Subject: bench heater for capped micro tubes

We supply molecular biology labs and want a dry block heater to sell under our own name: a small bench unit that holds closed tubes at a set temperature. We expect to take 2,000 a year.

It must hold two heat blocks at once, each 95 x 76 x 51 mm, because our customers already own others of that size. Supply one block for at least 20 tubes of 1.5 ml (body 10.8 mm, cap 13 mm, 39.5 mm long below the cap) and one for at least 30 tubes of 0.5 ml (7.9, 10 and 30 mm). Leave at least 6 mm of each tube standing out for the fingers. Blocks get changed while hot and full, so the user needs a safe way to lift them.

One temperature for both blocks is enough, anywhere from 37 to 130 °C in a room of 18 to 28 °C. From 25 °C it should reach 100 °C within 30 minutes. Set and actual temperature must be readable from the front.

Benches are crowded: at most 310 mm wide, 225 mm deep without the cord, and 125 mm high with tubes in. One person carries it, so keep it under 5.5 kg.

Tubes leak and people spill. 20 ml over the blocks must not reach anything electrical. The unit is wiped with water or 70% ethanol.

It runs on 230 V with an ordinary detachable C13 cord and must pass EN 61010-1 and 61010-2-010. If the control fails, heating must stop by itself before the blocks pass 190 °C, and stay off until somebody resets it. Away from the open blocks, the case must stay below 60 °C.

We can pay 180 euros a unit, with tooling spread over the first three years.

**Design reasoning**

**What heat, spills and the bench ask for**

1. **Working ceiling.** The brief asks for 130 °C. I design everything that touches the hot parts for 150 °C. The cases that matter are holding full heat, a relay stuck on, a 20 ml spill, and lifting a full hot block.

2. **One heated pan for both blocks.** Two separate plates would allow two temperatures, but need a second heater, sensor and controller that the price must carry and nobody asked for. A flat plate with a loose frame would let a spill run to the heater. A closed pan holds it.

3. **Controls beside the pan.** The insulated pan is 126 mm deep and a 72 mm panel controller reaches 84 mm behind its front. With the controller ahead of the pan, 4 + 84 + 126 + 2.5 = 216.5 mm, which leaves 8.5 mm of the permitted 225 for terminal wiring: too little. With it underneath, feet, base, controller case, pan and frame add up to 12 + 1.5 + 67.4 + 45.5 + 16.5 = 143 mm, over the 125 allowed. Side by side, the housing is 282 x 196 x 91 mm.

**Getting heat into the tubes**

4. **Blocks.** They are 6061-T6 aluminium, 0.85 and 0.91 kg. In brass the pair would weigh about 5.5 kg, the whole mass allowance. The 1.5 ml block has 4 x 6 bores of 11.0 mm, the other 5 x 7 of 8.1 mm, less the middle one. Each tube seats in a cone and its cap top stands 8 mm above the block.

5. **Heater power.** Blocks and pan hold about 2.5 kg of aluminium. From 25 to 100 °C that takes 2.5 x 900 x 75 = 169 kJ, or 14 minutes at 200 W before losses. At 100 W it would be 28 minutes, with too little left for losses. I choose 200 W, which draws 0.87 A.

6. **Flat mica heater.** It measures 112 x 68 x 3 mm and is pressed against the pan by a 2 mm steel plate. A 10 mm cartridge heater would leave only 1 mm of metal above and below it in the 12 mm floor. A window in heater and plate lets the thermal cut-out touch the pan directly.

7. **The pan.** It is cast A356, with walls of 3.8 mm and a floor of 12 mm. The deepest M4 drilling is 10.2 mm, so 1.8 mm stays closed above it and no hole goes through. Inside, 154 x 96 mm leaves the blocks 0.5 mm a side. A gutter 5 mm wide and 1.5 mm deep keeps small spills from under them.

**Keeping heat away from the rest**

8. **Ceramic posts.** Four steatite posts, 12 mm across and 29 mm high, carry the pan. At 2.5 W/mK and 125 K they pass 4 x 2.5 x 93.5e-6 / 0.029 x 125 = 4 W. Steel posts, at 50 W/mK, would pass 80 W if the base stayed cool. The height has room for the cut-out, which hangs 18 mm with its reset button, above a 10 mm mat.

9. **Insulation.** Ceramic fibre board, 10 mm thick, lies under the pan and stands round it. At 0.1 W/mK, and 15 W/m²K at the open top, I estimate the loss at 150 °C as 27 W from the top, 50 W through the sides (620 x 65 mm), 29 W through the floor, 4 W through the posts and 3 W through their stainless screws: about 113 W against 200 W available.

10. **A hot frame that floats in a cool housing.** The PPSU bezel round the blocks is screwed to the pan and never to the PC-ABS housing. Four stops set the gasket on the pan's rim to 2.1 mm from 3. A second sponge ring, 5 mm thick and squeezed to 3.5, closes the gap to the housing and absorbs the height differences. The bezel's four screw holes come out beside the gasket and, left bare, would let a spill past it. So a silicone washer, 1 mm thick, lies under each screw head in a pocket 5.4 mm across. Squeezed to 0.8 mm it fills the pocket and can spread no further, and the screw holds the stops down. PPSU grows about 1.2 mm over the bezel's 180 mm at 125 K, or 0.6 a side; it has 0.7. Clearance holes alone let pan and housing shift 0.25 mm each, so a gauge must centre them before the fit is tested hot.

**Control, failure and handling**

11. **Bought control.** A panel controller with two displays reads a Pt100 in the pan's floor and drives a solid state relay. A board of our own would bring development and approval costs that 2,000 a year carry badly.

12. **Independent cut-out.** A bimetal disc rated at 170 °C sits in series with the heater and stays open until its button is pressed through a plugged hole in the base. A two-pole rocker and a 2 A fuse come first in the circuit.

13. **Lifting.** A 6 mm stainless rod with a T-handle screws into an M5 thread in either block. In the 5 x 7 block the thread takes the place of the middle bore. Between the bores it would sit 10 mm off centre, and a hot, full block must not hang askew. That leaves 34 tubes for the 30 asked.

**How each piece is made at 2,000 a year**

- Housing: injection moulded in one cavity, with slides for the front and rear openings. It needs 2.5 mm walls, draft and short bosses, so 80 mm brass spacers bridge the height.
- Bezel: injection moulded in a two-plate tool, so every wall is drafted along one pull.
- Pan: gravity die cast with 2° draft; underside, rim and block seat milled; PTFE coated. Milling it from solid would turn about 1.6 kg of aluminium into chips for each unit.
- Base: turret punched from 1.5 mm steel and powder coated; clinched bushes supply the threads.
- Heater clamp: laser cut steel, zinc plated. Insulation: laser cut.
- Posts: pressed, fired and ground on the ends; no threads in the ceramic.
- Overlay, gasket and seal: cut from sheet with steel-rule dies.
- Blocks: milled, drilled and anodised. Rod: turned.
- Bought: controller, relay, heater, cut-out, probe, rocker, fused C14 inlet, feet, T-handle, hole plugs, tie mounts, glass tape, silicone washers, spacers and fasteners.

**Order of assembly**

1. Fit stud, bushes, feet, relay and hole plugs to the base; lay the mat and stand the posts on the base.
2. Under the pan, fit heater, clamp, cut-out, probe and earth lead.
3. Screw the pan down through base and posts; wire it; stand the side insulation round it and tape it.
4. Fit inserts, overlay, rocker, inlet, wired controller and spacers to the housing.
5. Join the three plugs and the inlet's earth tab, lower the housing, centre it on the pan with a gauge and drive six screws from below.
6. Lay gasket and seal, then screw on the bezel with a silicone washer under each head.
7. Test earth bond and insulation, insert the blocks, run hot and calibrate.

**Check against the brief**

The model that follows has none of the changes called for below yet: the capillary limiter, the lid, more board and housing width at the left wall, wider bezel holes with seals to suit, and the carrying label. All hold up its release.

- Two blocks of 95 x 76 x 51: met, with 0.5 mm a side at the tightest level.
- Tubes: met, 24 and 34 for the 20 and 30 asked, standing 8 mm out for 6.
- Safe hot lifting: rod and handle provided, but missed for watery tubes near or above 100 °C until a guard for the lifted block is worked out or the buyer agrees to cooling first; handling with full blocks to be tested. In the 1.5 ml block only 12.4 - 8.5 - 3 = 0.9 mm stays free between a cap's hinge and the rod, so hinges there must point away from it. Whether customers' own blocks take the M5 rod is to be asked.
- 37 to 130 °C, and 100 °C within 30 minutes: to be tested; the sums leave room.
- Readings at the front: met, in digits 14 and 11 mm high.
- Size: met, 282 mm wide, about 204 deep over rocker and inlet, 113.5 high with tubes, for 310, 225 and 125.
- Mass: estimated at 4.6 kg without the lid, to be weighed with it.
- 20 ml spill: to be tested by pouring. The gap round the blocks holds about 21 ml below the rim and the gutter about 3 more, so the volume suffices; the doubt is whether the washers under the bezel's four screw heads stay tight as the bezel grows, so the pouring is repeated hot.
- Wiping with water and ethanol: to be tested on the housing and overlay.
- 230 V and C13 cord: met by the C14 inlet, at 0.9 A of its 10.
- EN 61010: missed until a lid covers the hot metal, then to be tested.
- Case below 60 °C: likely missed on the left wall, 1 to 2 mm from the insulation. Board, air gap, wall and outside air (10 W/m²K) give 28 + 102 x 0.1 / (0.1 + 0.06 + 0.01 + 0.1) = 66 °C. It needs about 10 mm more board and housing width there, then to be tested.
- Heating stops before 190 °C and stays off until reset: missed until the capillary limiter gives a safe reset. It is to be set to 170 °C like the disc and then tested; its overshoot is unknown.
- 180 euros: not costed; quotes with lid, limiter and tooling over 6,000 units are needed before release. The bought controller, the cast pan and the single-cavity housing tool serve it.

Weak spots, all still open: the bezel and its screw heads get hot beside the open blocks. At full heat the bezel outgrows the pan by about 0.3 mm at each screw, against 0.15 mm of play, so it can bear on the screws: the holes must grow from 2.8 to over 3.1 mm, and their seals to suit. The one probe lies under the right block, so the left may differ; how far is to be measured, and the buyer asked what is allowed. Only weight holds the blocks down, so a label must have them lifted out before carrying. Hot metal lies open to the fingers, and above 100 °C steam can burst a tube's cap open: a loose heat-proof lid must cover tubes, blocks and bezel within the 125 - 113.5 = 11.5 mm left. With 2 mm of air and 2 mm of lid, 7.5 mm remain for a handle right over the heat: too little. Where the lid is gripped, how hot it gets and what keeps it on when a cap bursts are to be worked out. The lid is off while a block is lifted, so closed tubes that hold water must first cool well below 100 °C. Resetting the cut-out means unplugging the unit and reaching underneath. Tipping it for that can drop hot blocks, so a capillary limiter with its reset on the rear wall must replace the disc; its price, its room between pillar and inlet and the bulb's place are to be worked out.

design.py (build123d, millimetres) builds the pieces and their assembly, and ends with product, the parts list, where each made piece names the folder of its shop programs. Its other words: bodies: what moves as one, the first standing still; joins: how the copies of a body hold; joints: a tree, each at 0 in the pose drawn; after: joints that move first; holds_by: the pair that keeps a setting, or hand, or load; loose: taken away before the rest moves; stops: copies that meet at the end of a range; loops: pins that close a linkage; springs: their two ends; order: each copy with the way it comes from, and how far; show: about six seconds of the product at work; along: threaded on before the wire is fixed; prop: only held or worked on; in_place: wound, tied or threaded where it sits; yearly: how many are made in a year; spec: the ratings, loads, sizes and flows of such a product; harnesses: wires and cables with their ends, holds and runs, cut to length. Part 1 of 2:

FILE: design.py
"""Dual block dry bath incubator: 230 V, 200 W, room + 5 to 150 C."""
import math

from build123d import *


# Base and feet
FOOT_D, FOOT_TIP, FOOT_H, FOOT_SEAT = 25, 21, 12, 3.4
FEET = [(x, y) for x in (-122, 122) for y in (-74, 74)]
BASE_T, BASE_INSET, BASE_R = 1.5, 1, 3
BUSH_D, BUSH_L = 7.1, 6  # self-clinching bushes for the feet and the relay
SLOT_L, SLOT_W, SLOT_PITCH = 24, 3, 8  # vents in base and rear wall
BASE_VENTS = [(-30, 76, 15), (89, -40, 6)]  # x, y and count of each row
BRIDGE_L, BRIDGE_W, BRIDGE_H = 20, 5, 3.5  # for a cable tie
BRIDGE_AT = (60, 48)
PLUG_D, PLUG_L, PLUG_HEAD, PLUG_H, PLUG_CROWN = 6, 7, 8.5, 1.5, 0.3  # plugged holes under the reset button and the probe's set screw
STUD_AT = (58, 84)  # earth stud
RELAY_X, RELAY_Y, RELAY_PITCH = 94, 42, 47.6
RELAY_SCREWS = [(RELAY_X, RELAY_Y + side * RELAY_PITCH / 2) for side in (-1, 1)]
CLEAR, PITCH, POINT = {3: 3.4, 4: 4.5}, {2.5: 0.45, 3: 0.5, 4: 0.7, 5: 0.8}, 140  # clearance holes, coarse threads, drill point

# Housing
WIDTH, DEPTH, HEIGHT, WALL = 282, 196, 91, 2.5
FRONT_DRAFT, SIDE_DRAFT, BEVEL_H, BEVEL_D, EDGE_R = 2, 1, 11, 8.5, 3
BOSS_D, BOSS_DRAFT, BOSS_HOLE, INSERT_D, INSERT_L = 9, 1, 9, 5, 8
BOSSES = [(x, side * y) for x, y in ((-101, 77), (38, 77), (129.5, 50)) for side in (-1, 1)]
PILLAR_L, PILLAR_THREAD, HEX = 80, 8, 7  # M4 spacers from the base up to the bosses
RIBS, RIB_T, RIB_H, RIB_DRAFT = (47.5, 78, 106), 1.5, 10, 0.5  # under the top beside the well
OVERLAY_W, OVERLAY_H, OVERLAY_T, OVERLAY_R, OVERLAY_Z = 273, 78, 0.25, 4, 40
CONTROLLER_X, PANEL_Z, CONTROLLER_CUT = 89.5, 40.5, (68.3, 68.3)  # IEC 61554 cut-out, 68 +0.7
SWITCH_X, SWITCH_CUT = -80, (22, 28.7)  # the rocker's cut-out, 22 x 28.5 with room for the moulding's scatter
FRONT_CUTS = [(CONTROLLER_X, CONTROLLER_CUT), (SWITCH_X, SWITCH_CUT)]
INLET_X, INLET_Z, INLET_CUT, INLET_PANEL, INLET_SEAT = 94, 54, (27.5, 32), 2, 5  # IEC 60320 C14
REAR_VENTS = (-30, 60, 15)  # x, height and count
MOUNT_W, MOUNT_H, MOUNTS = 19, 4.6, [(5, -75, 0), (63, -25, 90)]  # cable tie mounts under the top: x, y, angle

# Well
WELL_X, WELL_L, WELL_W = -44, 154, 96  # two block bays of 77 x 96
WELL_H, WELL_R, WELL_DRAFT, FLOOR_T = 45.5, 3, 2, 12
RIM_L, RIM_W, RIM_R = WELL_L + 10, WELL_W + 10, 8  # the well's outside at its rim
GUTTER_W, GUTTER_H, LAND_R, LAND_SLOPE = 5, 1.5, 6, 30  # round the milled land that the blocks stand on
EAR_D, EAR_H = 7, 12  # for the bezel's screws
TAP_DEPTH = {2.5: 9, 3: 7, 4: 8.5}  # blind threads in the well
BEZEL_L, BEZEL_W, BEZEL_T, BEZEL_R, BEZEL_BORDER, BEZEL_DROP, LEAD_IN = 180, 122, 2.5, 2, 4.5, 1.5, 1
MOUTH_L, MOUTH_W = WELL_L + 1, WELL_W + 1
SCREW_X, SCREW_Y = 44, 53.5
BEZEL_SCREWS = [(x, y) for x in (-SCREW_X, SCREW_X) for y in (-SCREW_Y, SCREW_Y)]
BEZEL_HOLE, BEZEL_SCREW_L = 2.8, 25  # for M2.5 pan head screws
POCKET_D, POCKET_H, SCREW_SEAL = 5.4, 1.5, (5, 2.6, 1)  # the silicone washer under each head, and the pocket that keeps it from spreading
GASKET_T, SEAL_T, SQUEEZE = 3, 5, 0.3  # sponge on the well's rim, and square sponge on the housing's ledge
SKIRT_L, SKIRT_W = BEZEL_L - 2 * SEAL_T, BEZEL_W - 2 * SEAL_T  # stiffens the bezel and locates the seal
SKIRT_T, SKIRT_R, BEZEL_PLAY = 1.6, 2.2, 0.7
LIP_T, LIP_DRAFT = 2.5, 1.5  # the bezel's lip carries the well's wall up to the top
STOP_W, STOP_Y, GASKET_NOTCH, NOTCH_Y = 6, 51.2, 6.4, 51  # posts on which the bezel is screwed to the well
HEATER_L, HEATER_W, HEATER_T, HEATER_R, HEATER_WINDOW = 112, 68, 3, 3, (38, 24, 3)
LEAD_X, LEAD_BLOCK = 46, (10, 12, 11)  # the heater's ceramic lead-out
CLAMP_T, CLAMP_WINDOW = 2, (12, 14, 1)
CLAMP_SCREWS = [(x, y) for x in (-32, 32) for y in (-22, 22)]
CUTOUT_SCREWS = [(-12, 0), (12, 0)]
EARTH_AT, LOCK_AT = (68, 1), (62, -8)  # earth screw and the probe's set screw
SERVICE_HOLES = [(0, 0), LOCK_AT]
PROBE_D, PROBE_L, PROBE_Z, PROBE_BORE, PROBE_DEPTH = 4, 55, 6, 4.1, 40
STANDOFF_D, STANDOFF_H = 12, 29
STANDOFFS = [(x, y) for x in (-68, 68) for y in (-38, 38)]
MAT_T, MAT_HOLE, PAD_H, PAD_HOLE = 10, 12.5, 65, 10  # insulation
WIRE_NOTCH, WIRE_Y, EAR_NOTCH = (14, 12), 20, (10, 13)
TAPE_W, TAPE_T, TAPE_HEIGHTS = 12, 0.3, (-14.5, 24)  # from the pads' middle

# Blocks: heat block 95 x 76 x 51, with tube 1.5 holes or tube 0.5 holes
BLOCK_L, BLOCK_W, BLOCK_H, BLOCK_R, BREAK = 95, 76, 51, 2, 0.5
TAPER, PROUD, CAP_T = 0.2, 8, 1  # slope of a tube's cone; its cap above the block
TUBE_TURN = 30
LARGE = dict(grid=(19, 16, 4, 6), bore=11, pilot=6, lift=(0, 0), check=(0, -16), d=10.8, rim=13, length=39.5, cone=18)
SMALL = dict(grid=(15, 13.5, 5, 7), bore=8.1, pilot=4.5, lift=(0, 0), check=(-7.5, -6.75), d=7.9, rim=10, length=30, cone=12)
CHECK_D, CHECK_DEPTH = 4.2, 24  # well for a reference thermometer
ROD_D, ROD_L, ROD_THREAD, ROD_NECK, ROD_RELIEF, LIFT_DEPTH = 6, 80, 7, 3.8, 1.6, 10  # M5 lifting rod; it passes between the caps
KNOB_W, KNOB_H, KNOB_T, KNOB_BAR, KNOB_HUB = 55, 30, 12, 16, 11  # its T-handle
ROD_AT = (-45, 135)

# Bought units
FRONT, FRONT_T, FACE, CASE, CASE_DEPTH = 72, 4, 66, 67.4, 84  # controller
MEASURED, WANTED = (-0.5, 18.5, 38, 18), (3.5, -0.5, 30, 14)  # displays: x, y, width, height
LAMPS, LAMP_D = [(x, -13) for x in (-16.5, -6.5, 14.5)], 2.6
KEYS, KEY_SIZE, KEY_PROUD, KEY_TRAVEL = [(x, -21.5) for x in (-12.3, 0, 12.3)], (10, 6.5), 1.2, 0.3
TERMINAL_X, TERMINAL_PITCH = 29, 7
ROCKER_R, ROCKER_W, ROCKER_TILT = 11.5, 18.5, 14
ROCKER_BACK, OVERTRAVEL, POLES = 2, 0.5, (-5.5, 5.5)
SWITCH_DEPTH, SWITCH_TABS = 17, [(x, y) for y in (10, 0) for x in POLES]
SOCKET_D, SOCKET_BORE, SOCKET_END, SPRING_SEAT = 4.8, 3.1, 7, 3  # the rocker's sockets end behind and before its pivot
PLUNGER_D, PLUNGER_L, PLUNGER_NECK = 3, 7, 2  # one for each pole
COIL_WIRE, COIL_FREE, COILS, COIL_RATE = 0.4, 9, 10, 1.5  # the plungers' springs; rate in N/mm
BLADE_T, BLADE_TILT, FORK_W, FORK_H, FORK_D = 1.2, 20, 5, 6.8, 3.06  # contact blades
ARM_L, ARM_W, ARM_Z = 9, 2, 5.2  # a blade's contact arm
FULCRUM, KNIFE_NOTCH = 15, 3  # from the pivot to the blades' knife edges, and the notch that each stands in
CHAMBER = (5.4, 10, 11)  # the room in which a socket swings
INLET_DEPTH, INLET_PINS = 24, [(-7, 3), (7, 3), (0, 7)]
RELAY_TERMINAL = (12.7, 24.3, 15)
TAB_W, TAB_T, TAB_L, LUG_T = 6.3, 0.8, 9, 0.8  # push-on tabs and ring lugs
CUTOUT_H, CUTOUT_EAR, RESET_H = 13, 0.9, 5
SPRING_T, SERRATED_T, WASHER_T, NUT_H = 1.2, 0.9, 1.6, 3.2  # M4

# Heights above the bench
RIM = FOOT_H + BASE_T
TOP = RIM + HEIGHT
WELL_Z = RIM + STANDOFF_H
BLOCK_Z = WELL_Z + FLOOR_T
CLAMP_Z = WELL_Z - HEATER_T - CLAMP_T
STOP_H = TOP - WELL_Z - WELL_H  # the bezel's only hard seat is on the well
LIP_H = STOP_H - GASKET_T * (1 - SQUEEZE)
DISH = BEZEL_T - BEZEL_DROP  # the bezel's floor above the housing
RECESS = SEAL_T * (1 - SQUEEZE)
EARTH_NUT_Z = RIM + SERRATED_T + LUG_T  # the supply's earth lug has a nut of its own; the well's lug lies on that nut
BOND_Z = EARTH_NUT_Z + NUT_H
PAD_MIDDLE = RIM + MAT_T + PAD_H / 2
MAT_L, MAT_W = RIM_L + 2 * MAT_T, RIM_W + 2 * MAT_T

# The switch's toggle at rest: a plunger's nose from the rocker's pivot and from the knife edge, and its heel from the pivot
PLUNGER_NOSE, BLADE_SEAT = (FULCRUM * math.sin(math.radians(tilt)) / math.sin(math.radians(ROCKER_TILT + BLADE_TILT)) for tilt in (BLADE_TILT, ROCKER_TILT))
PLUNGER_HEEL = PLUNGER_NOSE + PLUNGER_D / 2 - PLUNGER_L

ON_FLOOR = (Align.CENTER, Align.CENTER, Align.MIN)
HANGING = (Align.CENTER, Align.CENTER, Align.MAX)


def sin(degrees):
    return math.sin(math.radians(degrees))


def cos(degrees):
    return math.cos(math.radians(degrees))


def tan(degrees):
    return math.tan(math.radians(degrees))


def drafted(length, width, radius, at, top, bottom, draft):
    """A rounded block from top to bottom that has its sizes at the height at, and narrows downward."""
    grow = (top - at) * tan(draft)
    with BuildPart() as block:
        with BuildSketch(Plane.XY.offset(top)):
            RectangleRounded(length + 2 * grow, width + 2 * grow, radius + grow)
        extrude(amount=bottom - top, taper=draft)
    return block.part


def form(inset, radius):
    """The housing's outer form, or with an inset the room inside it."""
    knee = HEIGHT - BEVEL_H
    low, high = DEPTH / 2 + 10 * tan(FRONT_DRAFT), DEPTH / 2 - knee * tan(FRONT_DRAFT)
    with BuildPart() as body:
        with BuildSketch(Plane.YZ):
            Polygon((-low, -10), (low, -10), (high, knee), (high - BEVEL_D, HEIGHT), (BEVEL_D - high, HEIGHT), (-high, knee), align=None)
            if inset:
                offset(amount=-inset, kind=Kind.INTERSECTION)
        extrude(amount=WIDTH, both=True)
        with BuildSketch(Plane.XZ):
            Trapezoid(WIDTH - 2 * inset, 2 * HEIGHT, 90 - SIDE_DRAFT, align=(Align.CENTER, Align.MIN))
        extrude(amount=DEPTH, both=True, mode=Mode.INTERSECT)
        fillet(body.edges().filter_by(lambda edge: edge.center().Z > 1), radius)
    return body.part


def front_openings():
    with BuildSketch() as openings:
        for x, size in FRONT_CUTS:
            with Locations((x, PANEL_Z)):
                RectangleRounded(*size, 0.5)
    return openings.sketch


def rear_openings():
    """Vents and the inlet's cut-out"""
    with BuildSketch() as openings:
        with Locations((INLET_X, INLET_Z)):
            RectangleRounded(*INLET_CUT, 2)
        with Locations(REAR_VENTS[:2]):
            with GridLocations(SLOT_PITCH, 0, REAR_VENTS[2], 1):
                SlotOverall(SLOT_L, SLOT_W, rotation=90)
    return openings.sketch


def recess():
    """The bezel floats in it; its floor is the ledge for the seal"""
    return Pos(WELL_X, 0) * drafted(BEZEL_L + 2 * BEZEL_PLAY, BEZEL_W + 2 * BEZEL_PLAY, BEZEL_R + BEZEL_PLAY, HEIGHT, HEIGHT, HEIGHT - RECESS, SIDE_DRAFT)


def make_housing():
    with BuildPart() as ribs:
        with BuildSketch(Plane.XY.offset(HEIGHT - WALL)):
            with Locations(*[(x, 0) for x in RIBS]):
                Rectangle(RIB_T, DEPTH)
        extrude(amount=-RIB_H, taper=RIB_DRAFT)
        with BuildSketch(Plane.XY.offset(HEIGHT - WALL)):  # the wall follows the recess, and runs into the left side
            with Locations((WELL_X + BEZEL_L / 2 + BEZEL_PLAY + WALL, 0)):
                Rectangle(WIDTH, BEZEL_W + 2 * (BEZEL_PLAY + WALL), align=(Align.MAX, Align.CENTER))
        extrude(amount=-RECESS, taper=SIDE_DRAFT)
    with BuildPart() as housing:
        add(form(0, EDGE_R))
        add(form(WALL, 1) - ribs.part, mode=Mode.SUBTRACT)
        bosses, high = Locations(*[(x, y, PILLAR_L) for x, y in BOSSES]), HEIGHT - WALL - PILLAR_L  # for the inserts
        with bosses:
            Cone(BOSS_D / 2, BOSS_D / 2 + high * tan(BOSS_DRAFT), high, align=ON_FLOOR)
        fillet(housing.edges(Select.LAST).filter_by(GeomType.CIRCLE).group_by(Axis.Z)[-1], 0.8)
        with bosses:
            Cylinder(INSERT_D / 2, BOSS_HOLE, align=ON_FLOOR, mode=Mode.SUBTRACT)
        add(recess(), mode=Mode.SUBTRACT)
        with BuildSketch(Plane.XY.offset(HEIGHT - RECESS)):  # the well
            with Locations((WELL_X, 0)):
                RectangleRounded(SKIRT_L + 2 * BEZEL_PLAY, SKIRT_W + 2 * BEZEL_PLAY, SKIRT_R)
        extrude(amount=-WALL, mode=Mode.SUBTRACT)
        with BuildSketch(Plane.XZ.offset(DEPTH / 2)):
            add(front_openings())
        extrude(amount=-3 * WALL, mode=Mode.SUBTRACT)
        with BuildSketch(Plane.XZ.offset(-DEPTH / 2)):
            add(rear_openings())
        extrude(amount=3 * WALL, mode=Mode.SUBTRACT)
        with BuildSketch(Plane(rear(INLET_X, INLET_Z, INLET_PANEL - WALL))):  # thins the wall for the inlet's snaps
            RectangleRounded(INLET_CUT[0] + INLET_SEAT, INLET_CUT[1] + INLET_SEAT, 2)
        extrude(amount=WALL, dir=(0, 1, 0), mode=Mode.SUBTRACT)
    return housing.part


def front(x, z, out=0):
    """A place on the housing's front wall, with y up the wall and z out of it."""
    return Pos(0, -DEPTH / 2) * Rot(90 - FRONT_DRAFT, 0, 0) * Pos(x, z, out)


def rear(x, z, out=0):
    return Rot(0, 0, 180) * front(-x, z, out)


def overlay_windows():
    """x, y, width and height; they clear the switch's snap wings."""
    return [(x, PANEL_Z - OVERLAY_Z, width + 1.2, height + 1.2) for x, (width, height) in FRONT_CUTS]


def make_overlay():
    with BuildPart() as overlay:
        with BuildSketch():
            RectangleRounded(OVERLAY_W, OVERLAY_H, OVERLAY_R)
            for x, y, width, height in overlay_windows():
                with Locations((x, y)):
                    Rectangle(width, height, mode=Mode.SUBTRACT)
        extrude(amount=OVERLAY_T)
    return overlay.part


def make_base():
    flat = BRIDGE_L / 2 - BRIDGE_H
    with BuildPart() as base:
        with BuildSketch():
            RectangleRounded(WIDTH - 2 * BASE_INSET, DEPTH - 2 * BASE_INSET, BASE_R)
            for x, y, count in BASE_VENTS:
                with Locations((x, y)):
                    with GridLocations(SLOT_PITCH, 0, count, 1):
                        SlotOverall(SLOT_L, SLOT_W, rotation=90, mode=Mode.SUBTRACT)
            with Locations(*BOSSES, *[(WELL_X + x, y) for x, y in STANDOFFS]):
                Circle(CLEAR[4] / 2, mode=Mode.SUBTRACT)
            with Locations(*FEET, *RELAY_SCREWS):
                Circle(BUSH_D / 2, mode=Mode.SUBTRACT)
            with Locations(STUD_AT):
                Circle(2, mode=Mode.SUBTRACT)
            with Locations(*[(WELL_X + x, y) for x, y in SERVICE_HOLES]):
                Circle(PLUG_D / 2, mode=Mode.SUBTRACT)
        extrude(amount=BASE_T)
        for z, mode in ((BASE_T, Mode.ADD), (0, Mode.SUBTRACT)):
            with BuildSketch(Plane.YZ.offset(BRIDGE_AT[0])):
                with Locations((BRIDGE_AT[1], z)):
                    Polygon((-BRIDGE_L / 2, 0), (BRIDGE_L / 2, 0), (flat, BRIDGE_H), (-flat, BRIDGE_H), align=None)
            extrude(amount=BRIDGE_W / 2, both=True, mode=mode)
    return base.part


def bezel_mouth():
    """The opening that leads the blocks into the well."""
    return drafted(MOUTH_L, MOUTH_W, 1, DISH, DISH, -LIP_H, LIP_DRAFT)


def stops(width, inner, outer):
    """A patch round each bezel screw."""
    with BuildSketch() as patches:
        with GridLocations(2 * SCREW_X, inner + outer, 2, 2):
            Rectangle(width, outer - inner)
    return patches.sketch


def make_bezel():
    """A frame of channel section that bears the well's heat; its raised border keeps spills off the housing."""
    with BuildPart() as channel:  # between lip and skirt
        add(drafted(SKIRT_L - 2 * SKIRT_T, SKIRT_W - 2 * SKIRT_T, SKIRT_R - SKIRT_T, -BEZEL_DROP, -BEZEL_DROP, -LIP_H, -RIB_DRAFT))
        add(drafted(MOUTH_L + 2 * LIP_T, MOUTH_W + 2 * LIP_T, 1 + LIP_T, -LIP_H, -BEZEL_DROP, -LIP_H, RIB_DRAFT), mode=Mode.SUBTRACT)
        with BuildSketch(Plane.XY.offset(-LIP_H)):
            add(stops(STOP_W, WELL_W / 2, BEZEL_W / 2))
        extrude(amount=LIP_H, taper=-RIB_DRAFT, mode=Mode.SUBTRACT)
    with BuildPart() as bezel:
        with BuildSketch():
            RectangleRounded(BEZEL_L, BEZEL_W, BEZEL_R)
        extrude(amount=BEZEL_T, taper=2)
        with BuildSketch(Plane.XY.offset(BEZEL_T)):
            RectangleRounded(BEZEL_L - 2 * BEZEL_BORDER, BEZEL_W - 2 * BEZEL_BORDER, 1)
        extrude(amount=-BEZEL_DROP, taper=5, mode=Mode.SUBTRACT)
        foot, crest = bezel.edges().filter_by(Plane.XY).group_by(Axis.Z)[-2:]
        fillet(foot + crest, 0.5)
        add(drafted(SKIRT_L, SKIRT_W, SKIRT_R, 0, 0, -LIP_H, RIB_DRAFT))
        add(channel.part, mode=Mode.SUBTRACT)
        add(bezel_mouth(), mode=Mode.SUBTRACT)
        chamfer(bezel.faces().filter_by(Plane.XY).sort_by_distance((0, WELL_W / 2 + 1, DISH))[0].inner_wires()[0].edges(), LEAD_IN)
        with BuildSketch(Plane.XY.offset(-LIP_H)):
            add(stops(STOP_W, STOP_Y, SKIRT_W / 2 - 0.2))
        extrude(amount=LIP_H - STOP_H, taper=RIB_DRAFT)
        with Locations(*[(x, y, DISH - POCKET_H) for x, y in BEZEL_SCREWS]):
            Cone(POCKET_D / 2, POCKET_D / 2 + BEZEL_T * tan(RIB_DRAFT), BEZEL_T, align=ON_FLOOR, mode=Mode.SUBTRACT)
        with Locations(*BEZEL_SCREWS):
            Cone(BEZEL_HOLE / 2 + STOP_H * tan(RIB_DRAFT), BEZEL_HOLE / 2, STOP_H, align=HANGING, mode=Mode.SUBTRACT)
    return bezel.part


def make_gasket():
    """Seals the bezel's lip to the well's rim"""
    with BuildPart() as gasket:
        with BuildSketch():
            RectangleRounded(RIM_L, RIM_W, RIM_R)
            RectangleRounded(MOUTH_L, MOUTH_W, 1, mode=Mode.SUBTRACT)
            add(stops(GASKET_NOTCH, NOTCH_Y, BEZEL_W / 2), mode=Mode.SUBTRACT)
        extrude(amount=GASKET_T)
    return gasket.part


def make_seal():
    """Seals the bezel's border to the housing, and takes up the difference in their heights"""
    with BuildPart() as seal:
        with BuildSketch():
            RectangleRounded(BEZEL_L, BEZEL_W, BEZEL_R)
            RectangleRounded(SKIRT_L, SKIRT_W, SKIRT_R, mode=Mode.SUBTRACT)
        extrude(amount=SEAL_T)
    return seal.part


def floor_threads():
    """Blind threads in the well's underside, by size."""
    return {4: [*STANDOFFS, *CLAMP_SCREWS, EARTH_AT], 3: CUTOUT_SCREWS}


def drilled(d, depth):
    """A blind hole from z = 0 downward, ending in the drill's point."""
    with BuildPart() as hole:
        with BuildSketch(Plane.XZ):
            Polygon((0, 0), (0, -depth - d / 2 / tan(POINT / 2)), (d / 2, -depth), (d / 2, 0), align=None)
        revolve(axis=Axis.Z)
    return hole.part


def drill_depth(d, depth):
    """Room for the tap's lead under a blind thread."""
    return depth + 1.6 * PITCH[d]


def tapped(d, depth):
    with BuildPart() as hole:
        add(drilled(d - PITCH[d], drill_depth(d, depth)))
        Cylinder(d / 2, depth, align=HANGING)
    return hole.part


def well_casting(stock=0):
    """The well before it is drilled, with stock on its rim, land and underside."""
    with BuildPart() as hollow:
        add(drafted(WELL_L, WELL_W, WELL_R, FLOOR_T, WELL_H + stock, FLOOR_T - GUTTER_H, WELL_DRAFT))
        fillet(hollow.edges().group_by(Axis.Z)[0], GUTTER_H)
    with BuildPart() as casting:
        add(drafted(RIM_L, RIM_W, RIM_R, WELL_H, WELL_H + stock, -stock, WELL_DRAFT))
        with BuildSketch(Plane.XY.offset(WELL_H + stock)):
            with GridLocations(2 * SCREW_X, 0, 2, 1):
                SlotCenterToCenter(2 * SCREW_Y, EAR_D + 2 * stock * tan(WELL_DRAFT), rotation=90)
        extrude(amount=-EAR_H - stock, taper=WELL_DRAFT)
        add(hollow.part, mode=Mode.SUBTRACT)
        add(drafted(WELL_L - 2 * GUTTER_W, WELL_W - 2 * GUTTER_W, LAND_R, FLOOR_T, FLOOR_T + stock, FLOOR_T - GUTTER_H, -LAND_SLOPE))
        gutter = casting.faces().filter_by(Plane.XY).filter_by_position(Axis.Z, 1, FLOOR_T - 1)[0]
        fillet(gutter.inner_wires()[0].edges(), GUTTER_H)
    return casting.part


def make_heat_well():
    """A closed pan in one piece: it holds what is spilt, and its floor spreads the heat under both blocks. No hole goes through"""
    with BuildPart() as pan:
        add(well_casting())
        for d, places in floor_threads().items():
            hole = tapped(d, TAP_DEPTH[d])
            with Locations(*places):
                add(hole, rotation=(180, 0, 0), mode=Mode.SUBTRACT)
        with Locations(*[(x, y, WELL_H) for x, y in BEZEL_SCREWS]):
            add(tapped(2.5, TAP_DEPTH[2.5]), mode=Mode.SUBTRACT)
        with Locations(LOCK_AT):
            Cylinder(1.5, PROBE_Z, align=ON_FLOOR, mode=Mode.SUBTRACT)
        with Locations((RIM_L / 2, LOCK_AT[1], PROBE_Z)):
            add(drilled(PROBE_BORE, PROBE_DEPTH), rotation=(0, 90, 0), mode=Mode.SUBTRACT)
    return pan.part


def heater_outline():
    with BuildSketch() as outline:
        RectangleRounded(HEATER_L, HEATER_W, HEATER_R)
        RectangleRounded(*HEATER_WINDOW, mode=Mode.SUBTRACT)
        with Locations(*CLAMP_SCREWS):
            Circle(CLEAR[4] / 2, mode=Mode.SUBTRACT)
    return outline.sketch


def make_heater_clamp():
    """Presses the whole heater against the well's underside"""
    with BuildPart() as clamp:
        with BuildSketch():
            add(heater_outline())
            with Locations((LEAD_X, 0)):
                RectangleRounded(*CLAMP_WINDOW, mode=Mode.SUBTRACT)
        extrude(amount=CLAMP_T)
    return clamp.part


def ring(outside, bore, height):
    with BuildPart() as piece:
        Cylinder(outside / 2, height, align=ON_FLOOR)
        Hole(bore / 2)
    return piece.part


def make_standoff(height=STANDOFF_H):
    """Steatite post between base and well; its ends are ground"""
    with BuildPart() as post:
        add(ring(STANDOFF_D, CLEAR[4] + 0.5, height))
        chamfer(post.edges().filter_by(GeomType.CIRCLE).group_by(SortBy.RADIUS)[-1], BREAK)
    return post.part


def make_floor_mat():
    """Insulation under the well"""
    with BuildPart() as mat:
        with BuildSketch():
            Rectangle(MAT_L, MAT_W)
            with Locations(*STANDOFFS):
                Circle(MAT_HOLE / 2, mode=Mode.SUBTRACT)
            with Locations(*SERVICE_HOLES):
                Circle(PAD_HOLE / 2, mode=Mode.SUBTRACT)
        extrude(amount=MAT_T)
    return mat.part


def make_long_pad():
    """Insulation beside the well; its notches sit on the well's ears"""
    with BuildPart() as pad:
        with BuildSketch():
            Rectangle(MAT_L, PAD_H)
            with Locations((-SCREW_X, PAD_H / 2), (SCREW_X, PAD_H / 2)):
                Rectangle(*EAR_NOTCH, align=(Align.CENTER, Align.MAX), mode=Mode.SUBTRACT)
        extrude(amount=MAT_T)
    return pad.part


def make_end_pad():
    with BuildPart() as pad:
        Box(RIM_W, PAD_H, MAT_T, align=ON_FLOOR)
    return pad.part


def make_lead_pad():
    """The end pad that the probe and the wires pass"""
    with BuildPart() as pad:
        add(make_end_pad())
        with BuildSketch():
            with Locations((WIRE_Y, -PAD_H / 2)):
                Rectangle(*WIRE_NOTCH, align=(Align.CENTER, Align.MIN))
            with Locations((LOCK_AT[1], WELL_Z + PROBE_Z - PAD_MIDDLE)):
                Circle(PAD_HOLE / 2)
        extrude(amount=MAT_T, mode=Mode.SUBTRACT)
    return pad.part


def bore_depths(tube):
    """Where a bore's cone begins and ends, and where its pilot ends."""
    tip = tube["length"] + CAP_T - PROUD
    start = tip - tube["cone"] - (tube["bore"] - tube["d"]) / 2 / TAPER
    return start, start + (tube["bore"] - tube["pilot"]) / 2 / TAPER, tip + 0.5


def bore_places(tube):
    """Where a block has its bores; the lifting thread can take the place of one"""
    places = [(place.position.X, place.position.Y) for place in GridLocations(*tube["grid"])]
    return [place for place in places if math.dist(place, tube["lift"]) > tube["bore"]]


def make_block(tube):
    start, end, floor = bore_depths(tube)
    r, pilot, places = tube["bore"] / 2, tube["pilot"] / 2, bore_places(tube)
    with BuildPart() as bore:
        with BuildSketch(Plane.XZ):  # the tube seats in the cone; a drilled pilot clears its tip
            Polygon((0, 0), (0, -floor - pilot / tan(POINT / 2)), (pilot, -floor), (pilot, -end), (r, -start), (r, -BREAK), (r + BREAK, 0), align=None)
        revolve(axis=Axis.Z)
    with BuildPart() as block:
        with BuildSketch():
            RectangleRounded(BLOCK_W, BLOCK_L, BLOCK_R)
        extrude(amount=BLOCK_H)
        chamfer(block.edges().filter_by(Plane.XY), BREAK)
        with Locations((0, 0, BLOCK_H)):
            with Locations(*places):
                add(bore.part, mode=Mode.SUBTRACT)
            with Locations(tube["lift"]):  # M5 for the lifting rod
                add(tapped(5, LIFT_DEPTH), mode=Mode.SUBTRACT)
            with Locations(tube["check"]):
                add(drilled(CHECK_D, CHECK_DEPTH), mode=Mode.SUBTRACT)
    return block.part


def make_large_block():
    return make_block(LARGE)


def make_small_block():
    return make_block(SMALL)


def make_lifting_rod():
    """M5 at both ends: one for the knob, one for a block"""
    with BuildPart() as rod:
        with BuildSketch(Plane.XZ):
            neck = ROD_THREAD - ROD_RELIEF
            Polygon((0, 0), (2, 0), (2.5, BREAK), (2.5, neck), (ROD_NECK / 2, neck), (ROD_NECK / 2, ROD_THREAD), (ROD_D / 2, ROD_THREAD), (ROD_D / 2, ROD_L / 2), (0, ROD_L / 2), align=None)
        revolve(axis=Axis.Z)
        mirror(about=Plane.XY.offset(ROD_L / 2))
    return rod.part


# Bought parts


def make_tube(tube):
    """A snap-cap tube with its origin on top of the cap, which is drawn shut and in one with it"""
    r, rim, tip = tube["d"] / 2, tube["rim"] / 2, -tube["length"] - CAP_T
    end, knee, lip, wall = r - TAPER * tube["cone"], tip + tube["cone"], -CAP_T - 1.2, 0.7
    with BuildPart() as shell:
        with BuildSketch(Plane.XZ):
            Polygon((0, tip), (end - 0.8, tip), (end + TAPER, tip + 1), (r, knee), (r, lip), (rim, lip), (rim, -0.4), (rim - 0.4, 0), (r - 1.2, 0), (r - 1.5, -0.6), (0, -0.6), align=None)
            Polygon((0, tip + 1), (end + TAPER - wall, tip + 1), (r - wall, knee), (r - wall, lip), (0, lip), align=None, mode=Mode.SUBTRACT)
        revolve(axis=Axis.Z)
        with BuildSketch(Plane.XY.offset(-0.2)):  # thumb tab
            with Locations((0, 0.7 - rim)):
                Ellipse(0.5 * rim, 1.8)
        extrude(amount=-0.8)
        with BuildSketch(Plane.YZ):  # hinge
            with Locations((rim, lip / 2)):
                SlotOverall(4, 1.8)
                SlotOverall(3.2, 1, mode=Mode.SUBTRACT)
        extrude(amount=0.25 * rim, both=True)
    return shell.part


def make_controller():
    with BuildPart() as case:
        Box(FRONT, FRONT, FRONT_T, align=ON_FLOOR)
        chamfer(case.edges().group_by(Axis.Z)[-1], 1)
        Box(CASE, CASE, CASE_DEPTH, align=HANGING)
        with Locations((0, 0, FRONT_T)):
            Box(FACE, FACE, 1.5, align=HANGING, mode=Mode.SUBTRACT)
        with Locations((0, 0, -CASE_DEPTH)):  # two barrier strips, open to the middle
            Box(2 * TERMINAL_X - 10, CASE, 5, align=ON_FLOOR, mode=Mode.SUBTRACT)
            with GridLocations(2 * TERMINAL_X, TERMINAL_PITCH, 2, 8):
                Box(10, TERMINAL_PITCH - 0.9, 5, align=ON_FLOOR, mode=Mode.SUBTRACT)
    return case.part


def displays():
    with BuildSketch() as windows:
        for x, y, width, height in (MEASURED, WANTED):
            with Locations((x, y)):
                Rectangle(width, height)
    return windows.sketch


def make_controller_face():
    with BuildPart() as face:
        with BuildSketch(Plane.XY.offset(FRONT_T - 1.5)):
            Rectangle(FACE, FACE)
            add(displays(), mode=Mode.SUBTRACT)
            with Locations(*LAMPS):
                Circle(LAMP_D / 2, mode=Mode.SUBTRACT)
        extrude(amount=1)
        with BuildSketch(Plane.XY.offset(FRONT_T - 0.5)):
            with Locations(*KEYS):
                RectangleRounded(KEY_SIZE[0] + 0.2, KEY_SIZE[1] + 0.2, 1.1)
        extrude(amount=-0.5 - KEY_TRAVEL, mode=Mode.SUBTRACT)
    return face.part


def make_display_windows():
    with BuildPart() as windows:
        with BuildSketch(Plane.XY.offset(FRONT_T - 1.5)):
            add(displays())
        extrude(amount=0.8)
    return windows.part


def make_digits(display, reading):
    """The lit bars of three seven-segment digits, and the point before the last."""
    x, y, width, height = display
    bars = {"0": "abcdef", "2": "abdeg", "3": "abcdg", "6": "acdefg", "7": "abc"}
    w, h, bar = 0.1 * width, 0.18 * height, 0.06 * height
    places = dict(a=(0, 2 * h), b=(w, h), c=(w, -h), d=(0, -2 * h), e=(-w, -h), f=(-w, h), g=(0, 0))
    with BuildPart() as digits:
        with BuildSketch(Plane.XY.offset(FRONT_T - 0.7)):
            for k, digit in enumerate(reading):
                for name in bars[digit]:
                    with Locations((x + (k - 1) * width / 3 + places[name][0], y + places[name][1])):
                        Rectangle(*((2 * w - bar, bar) if name in "adg" else (bar, 2 * h - 1.2 * bar)))
            with Locations((x + width / 6, y - 2 * h)):
                Circle(0.6 * bar)
        extrude(amount=0.2)
    return digits.part


def make_lamp():
    with BuildPart() as lamp:
        Cylinder(LAMP_D / 2, 1.1, align=ON_FLOOR)
    return lamp.part


def make_key():
    with BuildPart() as key:
        with BuildSketch():
            RectangleRounded(*KEY_SIZE, 1)
        extrude(amount=KEY_PROUD + 0.5)
        fillet(key.edges().group_by(Axis.Z)[-1], 0.5)
    return key.part


def make_controller_terminals():
    with BuildPart() as terminals:
        with Locations((0, 0, 5 - CASE_DEPTH)):
            with GridLocations(2 * TERMINAL_X, TERMINAL_PITCH, 2, 8):
                Box(7, TERMINAL_PITCH - 1.2, 1, align=HANGING)
                Cylinder(1.5, 1 + LUG_T, align=HANGING)
                with Locations((0, 0, -1 - LUG_T)):
                    Cylinder(2.5, 2, align=HANGING)
    return terminals.part


def make_controller_clamp():
    """A frame that is pushed up to the wall; its tongues catch on the case"""
    with BuildPart() as clamp:
        Box(CASE + 3.4, CASE + 3.4, 10, align=HANGING)
        Box(CASE / 2, CASE + 2.8, 28, align=HANGING)
        Box(CASE, CASE, 28, align=HANGING, mode=Mode.SUBTRACT)
    return clamp.part


def blade_slot():
    """It guides a blade, which stands in a notch of the middle tab; the arm meets the upper tab's contact when on, and the floor when off"""
    floor, contact = (ARM_Z * cos(BLADE_TILT) + side * (ARM_L * sin(BLADE_TILT) + ARM_W / 2) for side in (-1, 1))
    low, high = -CHAMBER[1] / 2, ROCKER_R + 0.2
    with BuildPart() as slot:
        with BuildSketch(Plane.YZ):
            Polygon((low, contact), (low, floor), (-KNIFE_NOTCH / 2, floor), (0, 0), (KNIFE_NOTCH / 2, floor), (high, floor), (high, contact), align=None)
        extrude(amount=BLADE_T / 2 + 0.1, both=True)
    return slot.part


def make_switch():
    """Its tabs and fixed contacts are drawn in one with the case"""
    cut_w, cut_h = SWITCH_CUT
    edge, slope = ROCKER_R + 0.2, ROCKER_TILT + OVERTRAVEL
    with BuildPart() as switch:
        with BuildSketch():
            RectangleRounded(25, 31, 1)
        extrude(amount=2.2)
        chamfer(switch.edges().group_by(Axis.Z)[-1], 0.5)
        Box(cut_w - 0.3, cut_h - 0.5, SWITCH_DEPTH, align=HANGING)
        with BuildSketch(Plane.YZ):  # snap wings
            behind = -WALL - OVERLAY_T
            Polygon((cut_h / 2 - 0.3, behind), (cut_h / 2 - 0.3, -11), (cut_h / 2 + 0.5, behind), align=None)
            mirror(about=Plane.YZ)
        extrude(amount=5, both=True)
        with BuildSketch(Plane.YZ):  # once the blades have landed, a slope of the floor takes the finger's push
            ridge = -ROCKER_BACK / cos(slope)
            Polygon((0, ridge), (edge, ridge - edge * tan(slope)), (edge, ROCKER_R), (0, ROCKER_R), align=None)
            mirror(about=Plane.YZ)
        extrude(amount=ROCKER_W / 2 + 0.2, both=True, mode=Mode.SUBTRACT)
        with Locations(*[(x, 0) for x in POLES]):  # a wall stays between the poles
            Box(*CHAMBER, align=HANGING, mode=Mode.SUBTRACT)
            with Locations((0, 0, -FULCRUM)):
                add(blade_slot(), mode=Mode.SUBTRACT)
        Cylinder(0.65, ROCKER_W + 2, rotation=(0, 90, 0), mode=Mode.SUBTRACT)
        with Locations(*[(x, y, -SWITCH_DEPTH) for x, y in SWITCH_TABS]):
            Box(TAB_T, TAB_W, TAB_L, align=HANGING)
    return switch.part


def make_rocker():
    with BuildPart() as rocker:
        with BuildSketch(Plane.YZ):
            Circle(ROCKER_R)
            with Locations((0, 40)):  # the hollow for the finger
                Circle(36, mode=Mode.SUBTRACT)
            with Locations((0, -ROCKER_BACK - ROCKER_R)):
                Rectangle(2 * ROCKER_R, 2 * ROCKER_R, mode=Mode.SUBTRACT)
        extrude(amount=ROCKER_W / 2, both=True)
        Cylinder(0.6, ROCKER_W + 1.9, rotation=(0, 90, 0))
        with Locations(*[(x, 0, -SOCKET_END) for x in POLES]):  # sockets for the springs and plungers
            Cylinder(SOCKET_D / 2, SOCKET_END, align=ON_FLOOR)
            Cylinder(SOCKET_BORE / 2, SOCKET_END + SPRING_SEAT, align=ON_FLOOR, mode=Mode.SUBTRACT)
    return rocker.part


def make_plunger():
    """Its ball nose, centred on the origin, sits in a blade's fork and throws the blade over centre"""
    with BuildPart() as plunger:
        Sphere(PLUNGER_D / 2)
        Cylinder(PLUNGER_NECK / 2, PLUNGER_D, align=ON_FLOOR)
        with Locations((0, 0, PLUNGER_D / 2)):
            Cylinder(PLUNGER_D / 2, PLUNGER_L - PLUNGER_D, align=ON_FLOOR)
    return plunger.part


def make_blade():
    """The moving contact of one pole; it rocks on its knife edge, which lies along x"""
    with BuildPart() as blade:
        with BuildSketch(Plane.YZ):
            root = ARM_Z - ARM_W / 2
            Polygon((0, 0), (FORK_W / 2, root), (FORK_W / 2, FORK_H), (-FORK_W / 2, FORK_H), (-FORK_W / 2, root), align=None)
            with Locations((ARM_L / 2, ARM_Z)):
                SlotCenterToCenter(ARM_L, ARM_W)
            with Locations((0, BLADE_SEAT + (FORK_D - PLUNGER_D) / 2)):
                Circle(FORK_D / 2, mode=Mode.SUBTRACT)
        extrude(amount=BLADE_T / 2, both=True)
    return blade.part


def make_inlet():
    """IEC 60320 C14 with a drawer for a 5 x 20 fuse"""
    cut_w, cut_h = INLET_CUT
    with BuildPart() as inlet:
        with BuildSketch():
            RectangleRounded(31, 36, 2)
        extrude(amount=3)
        with BuildSketch():
            RectangleRounded(cut_w - 0.4, cut_h - 0.4, 2.3)
        extrude(amount=-INLET_DEPTH)
        with BuildSketch(Plane.XY.offset(3)):
            Polygon((-12.3, -3.3), (12.3, -3.3), (12.3, 8.3), (7.3, 13.3), (-7.3, 13.3), (-12.3, 8.3), align=None)
        extrude(amount=-16.5, mode=Mode.SUBTRACT)
        with BuildSketch(Plane.XY.offset(3)):
            with Locations((0, -10.2)):
                Rectangle(24, 8)
                Rectangle(23, 7, mode=Mode.SUBTRACT)
        extrude(amount=-1.5, mode=Mode.SUBTRACT)
        for (x, y), length in zip(INLET_PINS, (13, 13, 16)):  # earth makes first
            with Locations((x, y, -13.5)):
                Box(2, 4, length, align=ON_FLOOR)
            with Locations((x, y, -INLET_DEPTH)):
                Box(TAB_T, TAB_W, TAB_L, align=HANGING)
        with BuildSketch(Plane.XZ):  # snaps
            Polygon((cut_w / 2 - 0.5, -INLET_PANEL - 0.05), (cut_w / 2 - 0.5, -9), (cut_w / 2 + 0.7, -INLET_PANEL - 0.05), align=None)
            mirror(about=Plane.YZ)
        extrude(amount=4, both=True)
    return inlet.part


def make_relay():
    """Mains terminals at +y, control terminals at -y"""
    x, y, z = RELAY_TERMINAL
    with BuildPart() as relay:
        with BuildSketch():
            RectangleRounded(45, 60, 2)
        extrude(amount=23)
        with Locations((0, 0, 3)):
            with GridLocations(0, RELAY_PITCH + 10, 1, 2):
                Box(10, 20, 20, align=ON_FLOOR, mode=Mode.SUBTRACT)
        with GridLocations(0, RELAY_PITCH, 1, 2):
            Hole(CLEAR[4] / 2)
        with Locations((0, 0, z)):
            with GridLocations(2 * x, 2 * y + 5, 2, 2):
                Box(11, 17, 10, align=ON_FLOOR, mode=Mode.SUBTRACT)
            with GridLocations(2 * x, 2 * y, 2, 2):
                Cylinder(1.5, LUG_T, align=ON_FLOOR)
                with Locations((0, 0, LUG_T)):
                    Cylinder(3.5, 2.5, align=ON_FLOOR)
    return relay.part


def make_heater():
    """Nickel-chromium ribbon between mica sheets"""
    with BuildPart() as heater:
        with BuildSketch():
            add(heater_outline())
        extrude(amount=HEATER_T)
        with Locations((LEAD_X, 0)):
            Box(*LEAD_BLOCK, align=HANGING)
    return heater.part


def make_cutout():
    """Half-inch snap disc that stays open until its button is pressed; its cap lies on z = 0"""
    with BuildPart() as cutout:
        with BuildSketch():
            SlotOverall(32, 8)
            Circle(9.7)
            with Locations(*CUTOUT_SCREWS):
                Circle(CLEAR[3] / 2, mode=Mode.SUBTRACT)
        extrude(amount=-CUTOUT_EAR)
        Cylinder(7.5, CUTOUT_H, align=HANGING)
        with Locations((0, 0, -CUTOUT_H)):
            Cylinder(2, RESET_H, align=HANGING)
            with GridLocations(0, 21, 1, 2):
                Box(TAB_W, 11, TAB_T, align=HANGING)
    return cutout.part


def make_probe():
    with BuildPart() as probe:
        Cylinder(PROBE_D / 2, PROBE_L, align=ON_FLOOR)
    return probe.part


def make_tape():
    with BuildPart() as tape:
        Box(MAT_L + 2 * TAPE_T, MAT_W + 2 * TAPE_T, TAPE_W)
        Box(MAT_L, MAT_W, TAPE_W, mode=Mode.SUBTRACT)
    return tape.part


def make_foot():
    with BuildPart() as foot:
        Cone(FOOT_TIP / 2, FOOT_D / 2, FOOT_H, align=ON_FLOOR)
        fillet(foot.edges().group_by(Axis.Z)[0], 1.3)
        Hole(2.65)
        Cylinder(5.5, FOOT_H - FOOT_SEAT, align=ON_FLOOR, mode=Mode.SUBTRACT)
    return foot.part


def make_knob():
    """A flat-sided T-handle, by which the hand keeps a block level; its hub stands on z = 0"""
    with BuildPart() as knob:
        with Locations((0, 0, KNOB_H)):
            Box(KNOB_T, KNOB_W, KNOB_BAR, align=HANGING)
        fillet(knob.edges(), 3)
        Cylinder(KNOB_HUB / 2, KNOB_H - KNOB_BAR / 2, align=ON_FLOOR)
        Cylinder(2.5, LIFT_DEPTH, align=ON_FLOOR, mode=Mode.SUBTRACT)
    return knob.part


def make_plug():
    """Its head stands on z = 0; four fingers wedge behind the sheet"""
    ball, shank, barb = (PLUG_HEAD**2 / 4 + PLUG_CROWN**2) / (2 * PLUG_CROWN), PLUG_D / 2 - 0.05, PLUG_D / 2 + 0.26
    with BuildPart() as plug:
        Cylinder(PLUG_HEAD / 2, PLUG_H, align=ON_FLOOR)
        with Locations((0, 0, PLUG_H - ball)):
            Sphere(ball, mode=Mode.INTERSECT)
        with BuildSketch(Plane.XZ):
            Polygon((shank - 0.99, 0), (shank - 0.99, -PLUG_L), (shank - 0.5, -PLUG_L), (barb, -3.1), (shank, -0.4), (shank, 0), align=None)
        revolve(axis=Axis.Z)
        with Locations((0, 0, -0.8)):
            with PolarLocations(PLUG_D / 2, 4):
                Box(PLUG_D / 2, 1.16, PLUG_L, align=HANGING, mode=Mode.SUBTRACT)
    return plug.part


def make_tie_mount():
    """It hangs by its adhesive pad from z = 0; the wires pass along x"""
    with BuildPart() as mount:
        Box(MOUNT_W, MOUNT_W, 1.5, align=HANGING)
        Box(8, 5, MOUNT_H, align=HANGING)
        with Locations((0, 0, -1.5)):
            Box(5, 5, 1.8, align=HANGING, mode=Mode.SUBTRACT)
    return mount.part


def make_screw(d, length):
    """ISO 7045 pan head"""
    head, high = {2.5: (5, 2.1), 3: (5.6, 2.4), 4: (8, 3.1), 5: (9.5, 3.7)}[d]
    with BuildPart() as screw:
        Cylinder(head / 2, high, align=ON_FLOOR)
        fillet(screw.edges().group_by(Axis.Z)[-1], high / 2)
        Cylinder(d / 2, length, align=HANGING)
        with Locations((0, 0, high)):
            Box(d, d / 5, d / 2.5, align=HANGING, mode=Mode.SUBTRACT)
            Box(d / 5, d, d / 2.5, align=HANGING, mode=Mode.SUBTRACT)
    return screw.part


def make_set_screw():
    with BuildPart() as screw:
        Cylinder(1.5, 4, align=HANGING)
        with BuildSketch():
            RegularPolygon(0.75, 6, major_radius=False)
        extrude(amount=-1.5, mode=Mode.SUBTRACT)
    return screw.part


def make_insert():
    with BuildPart() as insert:
        Cylinder(INSERT_D / 2, INSERT_L, align=HANGING)
        Hole(2)
    return insert.part


def make_pillar():
    """Hexagon spacer with a stud"""
    with BuildPart() as pillar:
        with BuildSketch():
            RegularPolygon(HEX / 2, 6, major_radius=False, rotation=30)
        extrude(amount=PILLAR_L)
        Cylinder(2, PILLAR_L + PILLAR_THREAD, align=ON_FLOOR)
        Cylinder(2, PILLAR_THREAD, align=ON_FLOOR, mode=Mode.SUBTRACT)
    return pillar.part


def make_stud():
    with BuildPart() as stud:
        Cylinder(2, 15, align=ON_FLOOR)
    return stud.part


def make_nut():
    with BuildPart() as nut:
        with BuildSketch():
            RegularPolygon(HEX / 2, 6, major_radius=False)
            Circle(2, mode=Mode.SUBTRACT)
        extrude(amount=NUT_H)
    return nut.part


def well(x=0, y=0, z=0):
    return Pos(WELL_X + x, y, z)


def tube_places(tube, side):
    return [well(side * WELL_L / 4, 0, BLOCK_Z + BLOCK_H + PROUD) * Pos(*place) * Rot(0, 0, TUBE_TURN) for place in bore_places(tube)]


UP = Rot(180, 0, 0)  # a screw that is driven from below
HOUSING = Pos(0, 0, RIM)
PANEL = HOUSING * front(CONTROLLER_X, PANEL_Z, OVERLAY_T)
SWITCH = HOUSING * front(SWITCH_X, PANEL_Z, OVERLAY_T)
ROCKER = SWITCH * Rot(-ROCKER_TILT, 0, 0)
INLET = HOUSING * rear(INLET_X, INLET_Z, INLET_PANEL - WALL)
RELAY = Pos(RELAY_X, RELAY_Y, RIM)
ROD_LEAN = math.degrees(math.atan((KNOB_HUB - ROD_D) / 2 / (ROD_L - 2 * ROD_THREAD)))
ROD = Pos(*ROD_AT, ROD_D / 2) * Rot(0, -90 + ROD_LEAN, 0) * Pos(0, 0, -ROD_THREAD)
KNOB = ROD * Pos(0, 0, ROD_L - ROD_THREAD)

if __name__ == "__main__":
    large_tube, small_tube, key, lamp = make_tube(LARGE), make_tube(SMALL), make_key(), make_lamp()
    foot, standoff, long_pad, tape, nut, pillar = make_foot(), make_standoff(), make_long_pad(), make_tape(), make_nut(), make_pillar()
    m3x6, m4x8, m4x12, m4x40, m5x8 = (make_screw(*size) for size in ((3, 6), (4, 8), (4, 12), (4, 40), (5, 8)))
    spring_washer, washer, insert, bezel_screw = ring(7, 4.1, SPRING_T), ring(12, 4.3, WASHER_T), make_insert(), make_screw(2.5, BEZEL_SCREW_L)
    assembly = Compound(children=[
        Pos(0, 0, FOOT_H) * make_base(),  # Base-1
        *[Pos(x, y, FOOT_H) * ring(BUSH_D, 5, BUSH_L) for x, y in FEET],  # Foot bush
        *[Pos(x, y, RIM) * UP * ring(BUSH_D, 4, BUSH_L) for x, y in RELAY_SCREWS],  # Relay bush
        *[Pos(x, y) * foot for x, y in FEET],  # Foot
        *[Pos(x, y, FOOT_H - FOOT_SEAT) * UP * m5x8 for x, y in FEET],  # Foot screw
        Pos(*STUD_AT, FOOT_H) * make_stud(),  # Earth stud-1
        *[Pos(*STUD_AT, z) * nut for z in (EARTH_NUT_Z, BOND_Z + LUG_T + SERRATED_T)],  # Earth nut
        RELAY * make_relay(),  # Solid state relay-1
        *[Pos(x, y, RIM + 3) * m4x8 for x, y in RELAY_SCREWS],  # Relay screw
        *[well(x, y, FOOT_H) * UP * make_plug() for x, y in SERVICE_HOLES],  # Hole plug
        well(z=RIM) * make_floor_mat(),  # Floor mat-1
        *[well(x, y, RIM) * standoff for x, y in STANDOFFS],  # Standoff
        *[well(x, y, FOOT_H - WASHER_T) * washer for x, y in STANDOFFS],  # Washer
        *[well(x, y, FOOT_H - WASHER_T - SPRING_T) * UP * m4x40 for x, y in STANDOFFS],  # Standoff screw
        well(z=WELL_Z) * make_heat_well(),  # Heat well-1
        well(z=WELL_Z - HEATER_T) * make_heater(),  # Heater-1
        well(z=CLAMP_Z) * make_heater_clamp(),  # Heater clamp-1
        *[well(x, y, CLAMP_Z - SPRING_T) * spring_washer for x, y in CLAMP_SCREWS],  # Spring washer
        *[well(x, y, FOOT_H - WASHER_T - SPRING_T) * spring_washer for x, y in STANDOFFS],  # Spring washer
        *[well(x, y, CLAMP_Z - SPRING_T) * UP * m4x12 for x, y in CLAMP_SCREWS],  # Clamp screw
        well(z=WELL_Z) * make_cutout(),  # Thermal cut-out-1
        *[well(x, y, WELL_Z - CUTOUT_EAR) * UP * m3x6 for x, y in CUTOUT_SCREWS],  # Cut-out screw
        well(*EARTH_AT, WELL_Z - LUG_T - SPRING_T) * spring_washer,  # Spring washer
        *[Pos(*STUD_AT, z) * ring(8, 4.3, SERRATED_T) for z in (RIM, BOND_Z + LUG_T)],  # Serrated washer
        well(*EARTH_AT, WELL_Z - LUG_T - SPRING_T) * UP * m4x8,  # Earth screw-1
        well(RIM_L / 2 - PROBE_DEPTH, LOCK_AT[1], WELL_Z + PROBE_Z) * Rot(0, 90, 0) * make_probe(),  # Temperature probe-1
        well(*LOCK_AT, WELL_Z + PROBE_Z - PROBE_D / 2 - 4) * UP * make_set_screw(),  # Probe set screw-1
        *[well(0, y, PAD_MIDDLE) * Rot(90, 0, 0) * long_pad for y in (MAT_T - MAT_W / 2, MAT_W / 2)],  # Long insulation pad
        well(-MAT_L / 2, 0, PAD_MIDDLE) * Plane.YZ.location * make_end_pad(),  # Left insulation pad-1
        well(MAT_L / 2 - MAT_T, 0, PAD_MIDDLE) * Plane.YZ.location * make_lead_pad(),  # Right insulation pad-1

        *[well(z=PAD_MIDDLE + z) * tape for z in TAPE_HEIGHTS],  # Glass tape
        HOUSING * make_housing(),  # Housing-1
        *[Pos(x, y, RIM + PILLAR_L) * UP * insert for x, y in BOSSES],  # Insert
        *[Pos(x, y, RIM) * pillar for x, y in BOSSES],  # Housing pillar
        *[Pos(x, y, FOOT_H) * UP * m4x8 for x, y in BOSSES],  # Housing screw
        *[Pos(x, y, TOP - WALL) * Rot(0, 0, angle) * make_tie_mount() for x, y, angle in MOUNTS],  # Tie mount
        HOUSING * front(0, OVERLAY_Z) * make_overlay(),  # Front overlay-1
        SWITCH * make_switch(),  # Power switch-1
        ROCKER * make_rocker(),  # Rocker-1
        *[ROCKER * Pos(x, 0, -PLUNGER_HEEL) * ring(PLUNGER_D, PLUNGER_D - 2 * COIL_WIRE, PLUNGER_HEEL + SPRING_SEAT) for x in POLES],  # Rocker spring
        *[ROCKER * Pos(x, 0, -PLUNGER_NOSE) * make_plunger() for x in POLES],  # Rocker plunger
        *[SWITCH * Pos(x, 0, -FULCRUM) * Rot(BLADE_TILT, 0, 0) * make_blade() for x in POLES],  # Contact blade
        INLET * make_inlet(),  # Mains inlet-1
        PANEL * make_controller(),  # Controller-1
        PANEL * make_controller_face(),  # Controller face-1
        PANEL * make_display_windows(),  # Display windows-1
        PANEL * make_digits(MEASURED, "262"),  # Measured digits-1
        PANEL * make_digits(WANTED, "370"),  # Set digits-1
        *[PANEL * Pos(x, y, FRONT_T - 1.5) * lamp for x, y in LAMPS[:2]],  # Run lamp
        PANEL * Pos(*LAMPS[2], FRONT_T - 1.5) * lamp,  # Alarm lamp-1
        PANEL * Pos(*KEYS[0], FRONT_T - 1) * key,  # Set key-1
        *[PANEL * Pos(x, y, FRONT_T - 1) * key for x, y in KEYS[1:]],  # Arrow key
        PANEL * make_controller_terminals(),  # Controller terminals-1
        PANEL * Pos(0, 0, -OVERLAY_T - WALL) * make_controller_clamp(),  # Controller clamp-1
        well(z=WELL_Z + WELL_H) * make_gasket(),  # Rim gasket-1
        well(z=TOP - RECESS) * make_seal(),  # Bezel seal-1
        well(z=TOP) * make_bezel(),  # Well bezel-1
        *[well(x, y, TOP + DISH - POCKET_H) * ring(*SCREW_SEAL) for x, y in BEZEL_SCREWS],  # Screw seal
        *[well(x, y, TOP + DISH - POCKET_H + SCREW_SEAL[2]) * bezel_screw for x, y in BEZEL_SCREWS],  # Bezel screw
        well(-WELL_L / 4, 0, BLOCK_Z) * make_large_block(),  # Left block-1
        well(WELL_L / 4, 0, BLOCK_Z) * make_small_block(),  # Right block-1
        *[place * large_tube for place in tube_places(LARGE, -1)],  # Large tube
        *[place * small_tube for place in tube_places(SMALL, 1)],  # Small tube
        ROD * make_lifting_rod(),  # Lifting rod-1
        KNOB * make_knob(),  # Rod knob-1
    ])


def copies(name, count, first=1):
    return [f"{name}-{k}" for k in range(first, first + count)]


def at(place, x=0, y=0, z=0):
    return list((place * Pos(x, y, z)).position)


def put(names, way, travel):
    return {"put": names, "from": way, "travel": travel}


def end(on, by, out, **pins):
    """Wire ends of one kind that leave a part side by side."""
    return {"on": on, "by": by, "out": out, "at": [sum(c) / len(pins) for c in zip(*pins.values())], "pins": pins}


def terminal(side, row):
    return at(PANEL, side * TERMINAL_X, (row - 4.5) * TERMINAL_PITCH, 4 - CASE_DEPTH)


def relay_terminal(side, row):
    return at(RELAY, side * RELAY_TERMINAL[0], row * RELAY_TERMINAL[1], RELAY_TERMINAL[2])


def switch_tab(k):
    return at(SWITCH, *SWITCH_TABS[k], -SWITCH_DEPTH - 5)


def inlet_tab(k):
    return at(INLET, *INLET_PINS[k], -INLET_DEPTH - TAB_L)


ABOVE, BELOW, RIGHT, LEFT, BACK, FRONTWARD = [0, 0, 1], [0, 0, -1], [1, 0, 0], [-1, 0, 0], [0, 1, 0], [0, -1, 0]
FORWARD, INWARD, BACKWARD = list(Plane(PANEL).z_dir), list(-Plane(PANEL).z_dir), list(Plane(INLET).z_dir)
